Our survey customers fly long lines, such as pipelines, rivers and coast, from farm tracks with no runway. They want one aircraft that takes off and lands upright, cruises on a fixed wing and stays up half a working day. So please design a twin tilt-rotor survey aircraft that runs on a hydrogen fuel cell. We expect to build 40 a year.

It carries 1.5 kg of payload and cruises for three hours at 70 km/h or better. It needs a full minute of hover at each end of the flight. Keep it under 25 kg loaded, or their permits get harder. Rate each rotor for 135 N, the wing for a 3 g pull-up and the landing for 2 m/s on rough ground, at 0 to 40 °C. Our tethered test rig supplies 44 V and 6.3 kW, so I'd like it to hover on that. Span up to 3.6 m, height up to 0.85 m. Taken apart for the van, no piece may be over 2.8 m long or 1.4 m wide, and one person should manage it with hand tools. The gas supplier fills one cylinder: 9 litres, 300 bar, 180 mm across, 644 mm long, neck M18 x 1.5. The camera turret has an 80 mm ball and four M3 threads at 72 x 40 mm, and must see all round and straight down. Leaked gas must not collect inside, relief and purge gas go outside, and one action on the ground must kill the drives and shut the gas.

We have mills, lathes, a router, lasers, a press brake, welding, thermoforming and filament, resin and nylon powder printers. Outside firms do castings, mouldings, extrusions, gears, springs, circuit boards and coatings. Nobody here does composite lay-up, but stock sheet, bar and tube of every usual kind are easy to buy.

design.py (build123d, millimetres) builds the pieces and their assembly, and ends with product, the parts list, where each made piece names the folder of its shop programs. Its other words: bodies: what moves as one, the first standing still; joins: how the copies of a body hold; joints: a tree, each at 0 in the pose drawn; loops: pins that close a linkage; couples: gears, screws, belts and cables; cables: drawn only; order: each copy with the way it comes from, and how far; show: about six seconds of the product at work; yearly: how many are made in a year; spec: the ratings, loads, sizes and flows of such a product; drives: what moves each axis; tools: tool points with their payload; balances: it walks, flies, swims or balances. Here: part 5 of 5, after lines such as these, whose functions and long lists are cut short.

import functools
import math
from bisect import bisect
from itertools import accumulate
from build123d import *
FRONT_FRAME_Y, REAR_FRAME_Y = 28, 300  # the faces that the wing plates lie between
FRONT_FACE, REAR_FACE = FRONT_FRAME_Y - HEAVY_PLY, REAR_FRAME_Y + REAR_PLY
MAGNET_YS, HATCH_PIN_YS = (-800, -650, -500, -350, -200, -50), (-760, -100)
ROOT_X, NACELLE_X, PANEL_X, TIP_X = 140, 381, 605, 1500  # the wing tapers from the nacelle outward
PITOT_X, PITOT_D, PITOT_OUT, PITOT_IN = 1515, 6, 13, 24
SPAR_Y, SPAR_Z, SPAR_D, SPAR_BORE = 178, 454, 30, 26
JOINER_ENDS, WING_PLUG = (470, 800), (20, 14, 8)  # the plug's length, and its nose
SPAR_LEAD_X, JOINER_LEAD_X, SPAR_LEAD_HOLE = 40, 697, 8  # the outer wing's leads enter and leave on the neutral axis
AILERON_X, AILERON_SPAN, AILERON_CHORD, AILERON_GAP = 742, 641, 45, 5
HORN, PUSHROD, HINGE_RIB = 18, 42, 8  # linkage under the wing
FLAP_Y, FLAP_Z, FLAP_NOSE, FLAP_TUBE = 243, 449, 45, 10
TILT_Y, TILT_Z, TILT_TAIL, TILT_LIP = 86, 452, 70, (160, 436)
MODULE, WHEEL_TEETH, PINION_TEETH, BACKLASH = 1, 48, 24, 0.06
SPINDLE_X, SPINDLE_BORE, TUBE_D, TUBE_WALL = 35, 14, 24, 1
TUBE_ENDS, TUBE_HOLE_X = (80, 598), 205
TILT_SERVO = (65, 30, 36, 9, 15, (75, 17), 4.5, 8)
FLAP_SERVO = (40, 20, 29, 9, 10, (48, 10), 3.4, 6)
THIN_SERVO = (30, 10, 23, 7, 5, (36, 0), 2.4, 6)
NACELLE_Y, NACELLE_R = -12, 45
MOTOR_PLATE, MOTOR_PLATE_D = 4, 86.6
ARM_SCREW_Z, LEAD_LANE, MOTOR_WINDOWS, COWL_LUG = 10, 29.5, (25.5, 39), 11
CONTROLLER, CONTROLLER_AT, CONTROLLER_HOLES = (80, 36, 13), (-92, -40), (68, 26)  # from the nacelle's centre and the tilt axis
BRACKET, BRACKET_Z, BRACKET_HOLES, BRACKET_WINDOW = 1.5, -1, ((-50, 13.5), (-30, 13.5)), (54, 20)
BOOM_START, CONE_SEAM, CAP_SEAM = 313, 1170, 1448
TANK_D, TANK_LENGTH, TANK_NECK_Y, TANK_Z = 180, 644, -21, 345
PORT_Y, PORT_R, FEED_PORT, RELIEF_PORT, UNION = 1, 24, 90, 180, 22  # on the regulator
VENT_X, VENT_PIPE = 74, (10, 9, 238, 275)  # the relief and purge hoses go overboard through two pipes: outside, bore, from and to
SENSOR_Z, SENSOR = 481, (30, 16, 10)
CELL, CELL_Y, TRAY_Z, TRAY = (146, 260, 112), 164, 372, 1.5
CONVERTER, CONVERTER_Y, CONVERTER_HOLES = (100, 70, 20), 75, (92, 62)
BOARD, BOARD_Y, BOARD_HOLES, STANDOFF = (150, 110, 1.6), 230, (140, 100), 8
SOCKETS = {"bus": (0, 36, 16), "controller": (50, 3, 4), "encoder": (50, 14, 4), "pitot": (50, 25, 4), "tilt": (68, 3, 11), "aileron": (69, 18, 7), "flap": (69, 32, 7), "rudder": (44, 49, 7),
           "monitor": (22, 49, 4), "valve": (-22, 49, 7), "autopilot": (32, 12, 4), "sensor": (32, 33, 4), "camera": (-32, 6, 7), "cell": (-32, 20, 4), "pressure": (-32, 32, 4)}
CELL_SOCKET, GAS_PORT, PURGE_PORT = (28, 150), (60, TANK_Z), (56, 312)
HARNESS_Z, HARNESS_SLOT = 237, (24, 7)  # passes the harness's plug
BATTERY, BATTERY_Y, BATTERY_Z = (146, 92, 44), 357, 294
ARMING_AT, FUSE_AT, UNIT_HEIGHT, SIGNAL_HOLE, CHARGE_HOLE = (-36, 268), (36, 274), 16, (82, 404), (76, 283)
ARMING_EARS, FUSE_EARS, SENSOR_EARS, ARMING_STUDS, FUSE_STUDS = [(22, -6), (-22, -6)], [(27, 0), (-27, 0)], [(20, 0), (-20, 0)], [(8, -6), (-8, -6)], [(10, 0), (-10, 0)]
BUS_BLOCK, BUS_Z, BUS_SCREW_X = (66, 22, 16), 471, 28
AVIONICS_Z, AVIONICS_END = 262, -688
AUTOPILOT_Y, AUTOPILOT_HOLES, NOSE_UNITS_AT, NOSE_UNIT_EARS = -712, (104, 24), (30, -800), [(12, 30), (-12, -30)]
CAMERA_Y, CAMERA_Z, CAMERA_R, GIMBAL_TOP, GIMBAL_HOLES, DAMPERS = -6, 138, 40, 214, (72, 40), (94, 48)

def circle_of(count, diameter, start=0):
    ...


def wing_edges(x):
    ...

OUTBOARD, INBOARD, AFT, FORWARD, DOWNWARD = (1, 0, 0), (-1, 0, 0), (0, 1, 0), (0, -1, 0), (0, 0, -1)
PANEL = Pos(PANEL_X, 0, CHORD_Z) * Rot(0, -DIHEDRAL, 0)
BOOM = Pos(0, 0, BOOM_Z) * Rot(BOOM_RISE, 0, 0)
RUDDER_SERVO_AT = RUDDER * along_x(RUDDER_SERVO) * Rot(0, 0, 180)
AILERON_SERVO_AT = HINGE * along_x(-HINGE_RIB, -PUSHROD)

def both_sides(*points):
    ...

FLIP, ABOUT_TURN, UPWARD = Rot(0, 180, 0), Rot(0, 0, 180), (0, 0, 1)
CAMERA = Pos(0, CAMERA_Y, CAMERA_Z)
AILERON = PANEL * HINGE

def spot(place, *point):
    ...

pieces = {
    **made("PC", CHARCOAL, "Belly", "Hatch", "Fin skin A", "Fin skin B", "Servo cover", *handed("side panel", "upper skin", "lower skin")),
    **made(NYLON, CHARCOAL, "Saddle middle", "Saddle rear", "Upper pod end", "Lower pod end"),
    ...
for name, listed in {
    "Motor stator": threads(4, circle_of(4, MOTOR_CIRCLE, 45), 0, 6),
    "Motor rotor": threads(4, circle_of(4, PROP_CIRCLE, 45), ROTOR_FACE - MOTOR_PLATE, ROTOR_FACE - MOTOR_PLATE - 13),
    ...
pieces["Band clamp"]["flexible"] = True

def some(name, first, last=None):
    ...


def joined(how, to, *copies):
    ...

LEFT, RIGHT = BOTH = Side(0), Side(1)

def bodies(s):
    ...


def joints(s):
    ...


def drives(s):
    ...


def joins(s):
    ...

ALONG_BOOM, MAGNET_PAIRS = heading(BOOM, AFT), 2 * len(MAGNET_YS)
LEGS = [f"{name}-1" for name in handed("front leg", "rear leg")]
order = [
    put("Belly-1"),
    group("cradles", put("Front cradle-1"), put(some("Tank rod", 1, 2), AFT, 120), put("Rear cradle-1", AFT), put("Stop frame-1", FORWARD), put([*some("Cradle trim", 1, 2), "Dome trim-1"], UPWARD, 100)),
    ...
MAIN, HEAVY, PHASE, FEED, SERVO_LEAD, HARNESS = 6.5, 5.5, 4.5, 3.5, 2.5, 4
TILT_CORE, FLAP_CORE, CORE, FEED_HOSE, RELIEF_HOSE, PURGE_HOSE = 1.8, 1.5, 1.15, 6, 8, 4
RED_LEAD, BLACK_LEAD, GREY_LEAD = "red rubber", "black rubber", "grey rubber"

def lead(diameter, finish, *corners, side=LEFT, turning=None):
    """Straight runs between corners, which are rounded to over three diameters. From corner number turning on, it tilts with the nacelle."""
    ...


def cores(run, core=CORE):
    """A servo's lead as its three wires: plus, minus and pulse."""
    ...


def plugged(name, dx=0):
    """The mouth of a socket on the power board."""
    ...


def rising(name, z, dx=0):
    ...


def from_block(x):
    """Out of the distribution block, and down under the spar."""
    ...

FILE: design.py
def motor_leads(s):
    """Up the middle of the pod, through spindle and torque tube, and forward to the controller and the motor."""
    near, far = (NACELLE_X + CONTROLLER_AT[0] + way * (CONTROLLER[0] / 2 + 3) for way in (-1, 1))
    middle, level, lane = TILT_Y + CONTROLLER_AT[1], TILT_Z + BRACKET_Z - BRACKET - CONTROLLER[2] / 2, NACELLE_X - LEAD_LANE
    runs = []
    for diameter, finish, start, x, dy, dz, end in ((HEAVY, RED_LEAD, from_block(10.5), 10.5, 1.5, 2.9, 5), (HEAVY, BLACK_LEAD, from_block(4), 4, 1.5, -2.9, -2),
                                                    (SERVO_LEAD, GREY_LEAD, [*rising("controller", 420), (17, 170, 420)], 17, -3.5, 0, -6.5)):
        y, z = TILT_Y + dy, TILT_Z + dz
        runs.append(lead(diameter, finish, *start, (x, 152, 420), (x, 118, z), (x, y, z), (SPINDLE_X, y, z), (TUBE_HOLE_X + dy, y, z), (TUBE_HOLE_X + dy, middle + end, z), (near, middle + end, level),
                         side=s, turning=7))
    for k, (dx, dz) in enumerate(circle_of(3, PHASE + 0.7, 180)):
        y = middle + 8 * (k - 1)
        x, z = lane + dx, TILT_Z + dz
        runs.append(lead(PHASE, BLACK_LEAD, (far, y, level), (x, y, level + dz), (x, 20, level + dz), (x, -2, z), (x, NACELLE_Y - MOTOR_PLATE - 12, z), side=s, turning=-1))
    return runs

def wing_leads(s):
    socket_x, plug_x = JOINER_ENDS[0] - WING_PLUG[0] - 2, JOINER_ENDS[0] + WING_PLUG[0]
    aft, fore = SPAR_Y + 5.5, SPAR_Y - 5.5

    def into_spar(name, dx, riser, y):
        x = SPAR_LEAD_X + dx
        return [*rising(name, 424), (x, riser, 424), (x, riser, SPAR_Z), (x, y, SPAR_Z), (socket_x, y, SPAR_Z)]

    def in_panel(*points):
        return [spot(PANEL, x - PANEL_X, y, z) for x, y, z in points]

    aileron_servo, rudder_servo, pitot_y = PANEL * AILERON_SERVO_AT, LEFT.fin * RUDDER_SERVO_AT, wing_edges(PITOT_X)[0] + PITOT_IN
    reach, inlet = THIN_SERVO[0] - THIN_SERVO[4], spot(aileron_servo, 0, 5, -THIN_SERVO[2])
    runs = [
        [*rising("tilt", 412), (38, 160, 412), (34, 150, 412), (34, TILT_Y + TILT_SERVO[0] - TILT_SERVO[4], 412)],
        [*rising("flap", 415), (34, 262, 415), (34, 262, FLAP_Z - FLAP_SERVO[1] / 2)],
        [*rising("rudder", 404), (8, BOOM_START, 404), *[spot(BOOM, 12, y, -30) for y in (440, 1290)], spot(rudder_servo, 0, reach + 20, -19), spot(rudder_servo, 0, reach, -19)],
        into_spar("aileron", 1.4, 212, aft),
        [(plug_x, aft, SPAR_Z), (JOINER_LEAD_X, aft, SPAR_Z), (JOINER_LEAD_X, 198, SPAR_Z), (JOINER_LEAD_X, inlet[1] + 1, inlet[2]), inlet],
        [*rising("encoder", 430), (25, 225, 430), (25, 140, 430), (25, 140, TILT_Z + 8), (25, 109, TILT_Z), (SPINDLE_X, 109, TILT_Z)],
        into_spar("pitot", -1.4, 218, fore),
        [(plug_x, fore, SPAR_Z), (JOINER_ENDS[1] + 10, fore, SPAR_Z), *in_panel((900, 168, 4), (TIP_X - 30, 166, 5), (PITOT_X - 3, 166, 5), (PITOT_X, pitot_y + 12, 0), (PITOT_X, pitot_y, 0))],
    ]
    tilt, flap, rudder, aileron, outer_aileron, *sensors = (lead(SERVO_LEAD, GREY_LEAD, *run, side=s) for run in runs)
    return [*sensors, *cores(tilt, TILT_CORE), *cores(flap, FLAP_CORE), *cores(rudder), *cores(aileron), *cores(outer_aileron)]


def pod_leads():
    riser, y, plug_z = BATTERY[0] / 2 + 12.5, REAR_FACE + 11, BATTERY_Z + 28
    aft, converter_z = CONVERTER_Y + CONVERTER[1] / 2 + 5, TRAY_Z + STANDOFF + 8
    (hole_x, hole_z), (charge_x, charge_z), lane_z = SIGNAL_HOLE, CHARGE_HOLE, 411
    lug_y, lug_z, side_y = REAR_FACE + UNIT_HEIGHT + 4, FUSE_AT[1], REAR_FACE + UNIT_HEIGHT / 2
    fuse, arming = FUSE_STUDS[0][0] + 3, ARMING_STUDS[0][0] + 3

    def to_block(way):
        """Up beside the boom, and through the rear frame's top window."""
        return (way * riser, y + 2, 362), (way * 74, 336, 425), (way * 8, 345, BUS_Z), (way * 8, REAR_FRAME_Y, BUS_Z)

    def forward(name, x):
        """Over the converter and through the front frame."""
        return *rising(name, lane_z), (x, BOARD_Y + SOCKETS[name][1] - 24, lane_z), (x, 14, lane_z)

    def feed(finish, dx):
        mouth = plugged("bus", dx)
        return lead(FEED, finish, (mouth.X, 292, BUS_Z - BUS_BLOCK[1] / 2), (mouth.X, 292, 428), (mouth.X, mouth.Y, 428), mouth)

    def to_regulator(name, lane, x, end_y, end_z):
        return lead(SERVO_LEAD, GREY_LEAD, *forward(name, lane), (x, 12, 395), (x, 12, 332), (x, end_y, end_z), (-12.6, end_y, end_z))

    return [
        lead(MAIN, RED_LEAD, (riser, y + 2, plug_z - 10), (riser, lug_y, lug_z), (FUSE_AT[0] + fuse, lug_y, lug_z)),
        lead(MAIN, RED_LEAD, (FUSE_AT[0] - fuse, lug_y, lug_z), (ARMING_AT[0] + arming, lug_y, lug_z)),
        lead(MAIN, RED_LEAD, (ARMING_AT[0] - arming, lug_y, lug_z), (-riser, lug_y, lug_z), *to_block(-1)),
        lead(MAIN, BLACK_LEAD, (riser, y + 2, plug_z + 10), *to_block(1)),
        feed(RED_LEAD, 3.6), feed(BLACK_LEAD, -3.6),
        lead(SERVO_LEAD, GREY_LEAD, (ARMING_AT[0] - 17, y, 263), (-70, y, 263), (-84, y, 277), (-94, y, 290), (-94, y, 340), (-91, y, 378), (-hole_x, y, hole_z), (-hole_x, 150, hole_z),
             (-72, 100, converter_z), (9 - CONVERTER[0] / 2, 100, converter_z)),
        lead(SERVO_LEAD, GREY_LEAD, (66, y, BATTERY_Z + BATTERY[2]), (66, y, 372), (hole_x, y, hole_z), (hole_x, 289, hole_z), (72, 289, 388), (50, 289, 388), (36, 287, 398), *rising("monitor", 398)[::-1]),
        lead(FEED, RED_LEAD, (3.6, aft, converter_z), (3.6, 132, converter_z), (87, 132, converter_z), (87, 190, 340), (84, 250, charge_z), (charge_x, 285, charge_z), (charge_x, side_y, charge_z),
             (FUSE_AT[0] + 22, side_y, charge_z)),
        lead(FEED, BLACK_LEAD, (-3.6, aft, converter_z), (-3.6, 135, converter_z), (-22, 170, 416), (-22, 292, 416), (-22, 292, BUS_Z - BUS_BLOCK[1] / 2)),
        *[lead(FEED, finish, (x, CELL_SOCKET[1], TRAY_Z + 2), (x, CELL_SOCKET[1], converter_z), (x, aft, converter_z)) for finish, x in ((RED_LEAD, -CELL_SOCKET[0] - 3.6), (BLACK_LEAD, -CELL_SOCKET[0] + 3.6))],
        lead(SERVO_LEAD, GREY_LEAD, *rising("cell", 404), (CELL_SOCKET[0], 200, 404), (*CELL_SOCKET, 404), (*CELL_SOCKET, TRAY_Z + 2)),
        to_regulator("valve", -11, -32, PORT_Y + 3, 308), to_regulator("pressure", -15, -38, PORT_Y - 3, 314),
        lead(SERVO_LEAD, GREY_LEAD, *forward("sensor", -7), (-7, 14, SENSOR_Z - SENSOR[1] / 2)),
        lead(SERVO_LEAD, GREY_LEAD, *forward("camera", 12), (50, 12, 390), (50, 12, 290), (2, CAMERA_Y, 270), (2, CAMERA_Y, GIMBAL_TOP - 3)),
        lead(SERVO_LEAD, GREY_LEAD, (-2, CAMERA_Y, GIMBAL_TOP - 3), (-2, CAMERA_Y, HARNESS_Z + 2), (-6, -56, HARNESS_Z), (-6, -640, HARNESS_Z), (-25, -748, HARNESS_Z), (-25, -748, AVIONICS_Z + 6),
             (-25, NOSE_UNITS_AT[1] + 28, AVIONICS_Z + 6)),
        lead(HARNESS, BLACK_LEAD, *forward("autopilot", 2), (67, 12, 400), (67, 12, 285), (26, -46, HARNESS_Z), (0, -56, HARNESS_Z), (0, -642, HARNESS_Z), (0, -674, AVIONICS_Z + 8),
             (0, AUTOPILOT_Y + 25, AVIONICS_Z + 8)),
        *[lead(SERVO_LEAD, GREY_LEAD, (x, AUTOPILOT_Y - 25, AVIONICS_Z + 6), (x, NOSE_UNITS_AT[1] + 28, AVIONICS_Z + 6)) for x, _ in both_sides(NOSE_UNITS_AT)],
    ]


def hoses():
    cell_y, end, mouth = CELL_Y - CELL[1] / 2 - 5, PORT_R + UNION, VENT_PIPE[2]
    (gas_x, gas_z), (purge_x, purge_z) = GAS_PORT, PURGE_PORT
    return [
        lead(FEED_HOSE, "blue rubber", (0, PORT_Y, TANK_Z + end), (0, PORT_Y, 428), (gas_x, -14, 428), (gas_x, -14, gas_z), (gas_x, cell_y, gas_z)),
        lead(RELIEF_HOSE, "blue rubber", (-end, PORT_Y, TANK_Z), (-VENT_X, PORT_Y, TANK_Z), (-VENT_X, PORT_Y, mouth)),
        lead(PURGE_HOSE, "blue rubber", (purge_x, cell_y, purge_z), (purge_x, PORT_Y, purge_z), (VENT_X, PORT_Y, purge_z - 18), (VENT_X, PORT_Y, mouth)),
    ]


cables = [*pod_leads(), *hoses(), *[run for s in BOTH for run in motor_leads(s) + wing_leads(s)]]

HOVER = {s.body(name): 90 for s in BOTH for name in ("tilt", "flap")}


def flying(turns, seconds, moves):
    return {"move": {**{s.body("propeller"): 360 * turns for s in BOTH}, **moves}, "seconds": seconds, "steady": True}


def steering(aileron, ruddervator):
    return {"left aileron arm": aileron, "right aileron arm": -aileron, "left ruddervator": ruddervator, "right ruddervator": -ruddervator}


product = {
    "name": "Twin tilt-rotor fuel-cell UAV",
    "yearly": 40,
    "pieces": pieces,
    "bodies": {"frame": ["Belly-1"], **bodies(LEFT), **bodies(RIGHT), "camera yoke": ["Gimbal yoke-1"], "camera": ["Camera ball-1"]},
    "joins": [
        *joined("glue", "Belly-1", "Nose frame-1", "Stop frame-1", "Front cradle-1", "Rear cradle-1", "Leg frame-1", "Front frame-1", "Rear frame-1", "Avionics shelf-1", "Battery shelf-1", "Camera seat-1",
                "Exhaust duct-1", *some("Rail", 1, 2)),
        *joined("glue", "Nose frame-1", "Nose cone-1", "Avionics shelf-1"),
        *joined("glue", "Rear frame-1", "Battery shelf-1"),
        *joined("glue", "Hatch-1", *some("Rail", 3, 4)),
        *[join for k in range(4) for join in joined("glue", f"Rail-{k + 1}", *some("Hatch magnet", k * len(MAGNET_YS) + 1, (k + 1) * len(MAGNET_YS)))],
        *joined("glue", "Rail-3", *some("Hatch pin", 1, 2)), *joined("glue", "Rail-4", *some("Hatch pin", 3, 4)),
        *[[f"Hatch magnet-{k}", f"Hatch magnet-{k + MAGNET_PAIRS}", "magnet"] for k in range(1, MAGNET_PAIRS + 1)],
        *[join for name in ("Stop frame-1", "Front cradle-1", "Rear cradle-1") for join in joined("glue", name, *some("Tank rod", 1, 2))],
        *[[trim, name, "glue"] for trim, name in zip(some("Cradle trim", 1, 2) + some("Dome trim", 1, 2), ("Front cradle-1", "Rear cradle-1", "Stop frame-1", "Leg frame-1"))],
        *[join for k in (1, 2) for join in joined("clamp", f"Band clamp-{k}", f"Band liner-{k}", *some("Tank rod", 1, 2)) + joined("tie", f"Band liner-{k}", "Hydrogen cylinder-1")],
        *joined("glue", "Camera seat-1", *some("Vent pipe", 1, 2)),
        *joined("press", "Avionics shelf-1", *some("Tee nut", 1, 8)), *joined("press", "Rear frame-1", *some("Tee nut", 9, 14)), *joined("press", "Front frame-1", *some("Tee nut", 15, 18)),
        *joined("tie", "Battery strap-1", "Battery-1", "Battery shelf-1"),  # closed by hook and loop
        *[join for k, name in enumerate(LEGS, 1) for join in joined("glue", f"Foot-{k}", f"Sole-{k}", f"Ankle pin-{k}", name) + joined("glue", name, f"Ankle pin-{k}")],
        *joined("press", "Cell tray-1", *some("Standoff", 1, 8), *some("Tray nut", 1, 4)),
        *[join for keel in some("Keel tube", 1, 2) for join in joined("glue", keel, *some("Leg mount", 1, 2), "Leg frame-1", "Front frame-1")],
        *joined("press", "Lower pod end-1", "Pod end insert-1"),  # knurled and melted in
        *joined("glue", "Lower pod end-1", "Upper pod end-1"),
        *joined("glue", "Boom socket-1", "Boom-1", *some("Boom pin", 1, 2)),
        *joined("glue", "Tail cone-1", "Boom-1", "Tail cap-1", *some("Boom pin", 3, 4)),
        *joined("glue", "Saddle middle-1", "Main spar-1"),
        *joins(LEFT), *joins(RIGHT),
    ],
    "joints": [
        *joints(LEFT), *joints(RIGHT),
        {"name": "camera pan", "type": "hinge", "on": "frame", "moves": "camera yoke", "at": spot(CAMERA, 0, 0, 50), "axis": UPWARD, "range": [-180, 180]},
        {"name": "camera tilt", "type": "hinge", "on": "camera yoke", "moves": "camera", "at": spot(CAMERA), "axis": OUTBOARD, "range": [-15, 105]},
    ],
    "loops": [{"between": [s.body("pushrod"), s.body("aileron")], "at": s.turn(spot(AILERON, AILERON_GAP, 0, -HORN)), "axis": joints(s)[6]["axis"]} for s in BOTH],
    "couples": [{"follows": s.body("pinion"), "drive": s.body("tilt"), "ratio": -WHEEL_TEETH / PINION_TEETH, "between": s.all("Tilt pinion", "Tilt wheel")} for s in BOTH],
    "drives": [
        *drives(LEFT), *drives(RIGHT),
        {"joint": "camera pan", "by": ["Gimbal base-1", "Gimbal yoke-1"], "rated": 0.08, "peak": 0.15, "speed": 60},
        {"joint": "camera tilt", "by": ["Gimbal yoke-1", "Camera ball-1"], "rated": 0.08, "peak": 0.15, "speed": 60},
    ],
    "tools": [{"on": "Gimbal base-1", "at": spot(CAMERA), "payload_kg": 1.5}],
    "balances": True,
    "cables": cables,
    "order": order,
    "show": [
        flying(0, 1.2, HOVER),
        flying(3, 1.2, {"left tilt": 110, "right tilt": 70, "camera tilt": 80}),
        flying(7, 1.6, {**dict.fromkeys(HOVER, 0), "camera pan": 120}),
        flying(10, 1, {**steering(20, 25), "camera pan": -60, "camera tilt": 30}),
        flying(13, 1, steering(-20, -25)),
        flying(14, 0.6, {**steering(0, 0), "camera pan": 0, "camera tilt": 0}),
    ],
    "spec": {"size": [3200, 2470, 735], "grams": 17000, "volts": 44, "watts": 6300,
             # The two ways overboard for hydrogen
             "flows": [{"of": "hydrogen", "bar": 0.5, "in": s.turn((VENT_X, PORT_Y, VENT_PIPE[3] - 1)), "out": s.turn((VENT_X, PORT_Y, VENT_PIPE[2] + 1)), "bore": PURGE_HOSE} for s in BOTH],
             # Full thrust, and each outer wing's lift in a pull-up at 3 g and 17 kg, which becomes 190 N at 21.5 kg. Watts are those of the hover
             "loads": [load for s in BOTH for load in ({"on": s("Motor plate"), "newtons": 135, "way": FORWARD}, {"on": s("Panel spar"), "newtons": 150, "way": UPWARD})]},
}
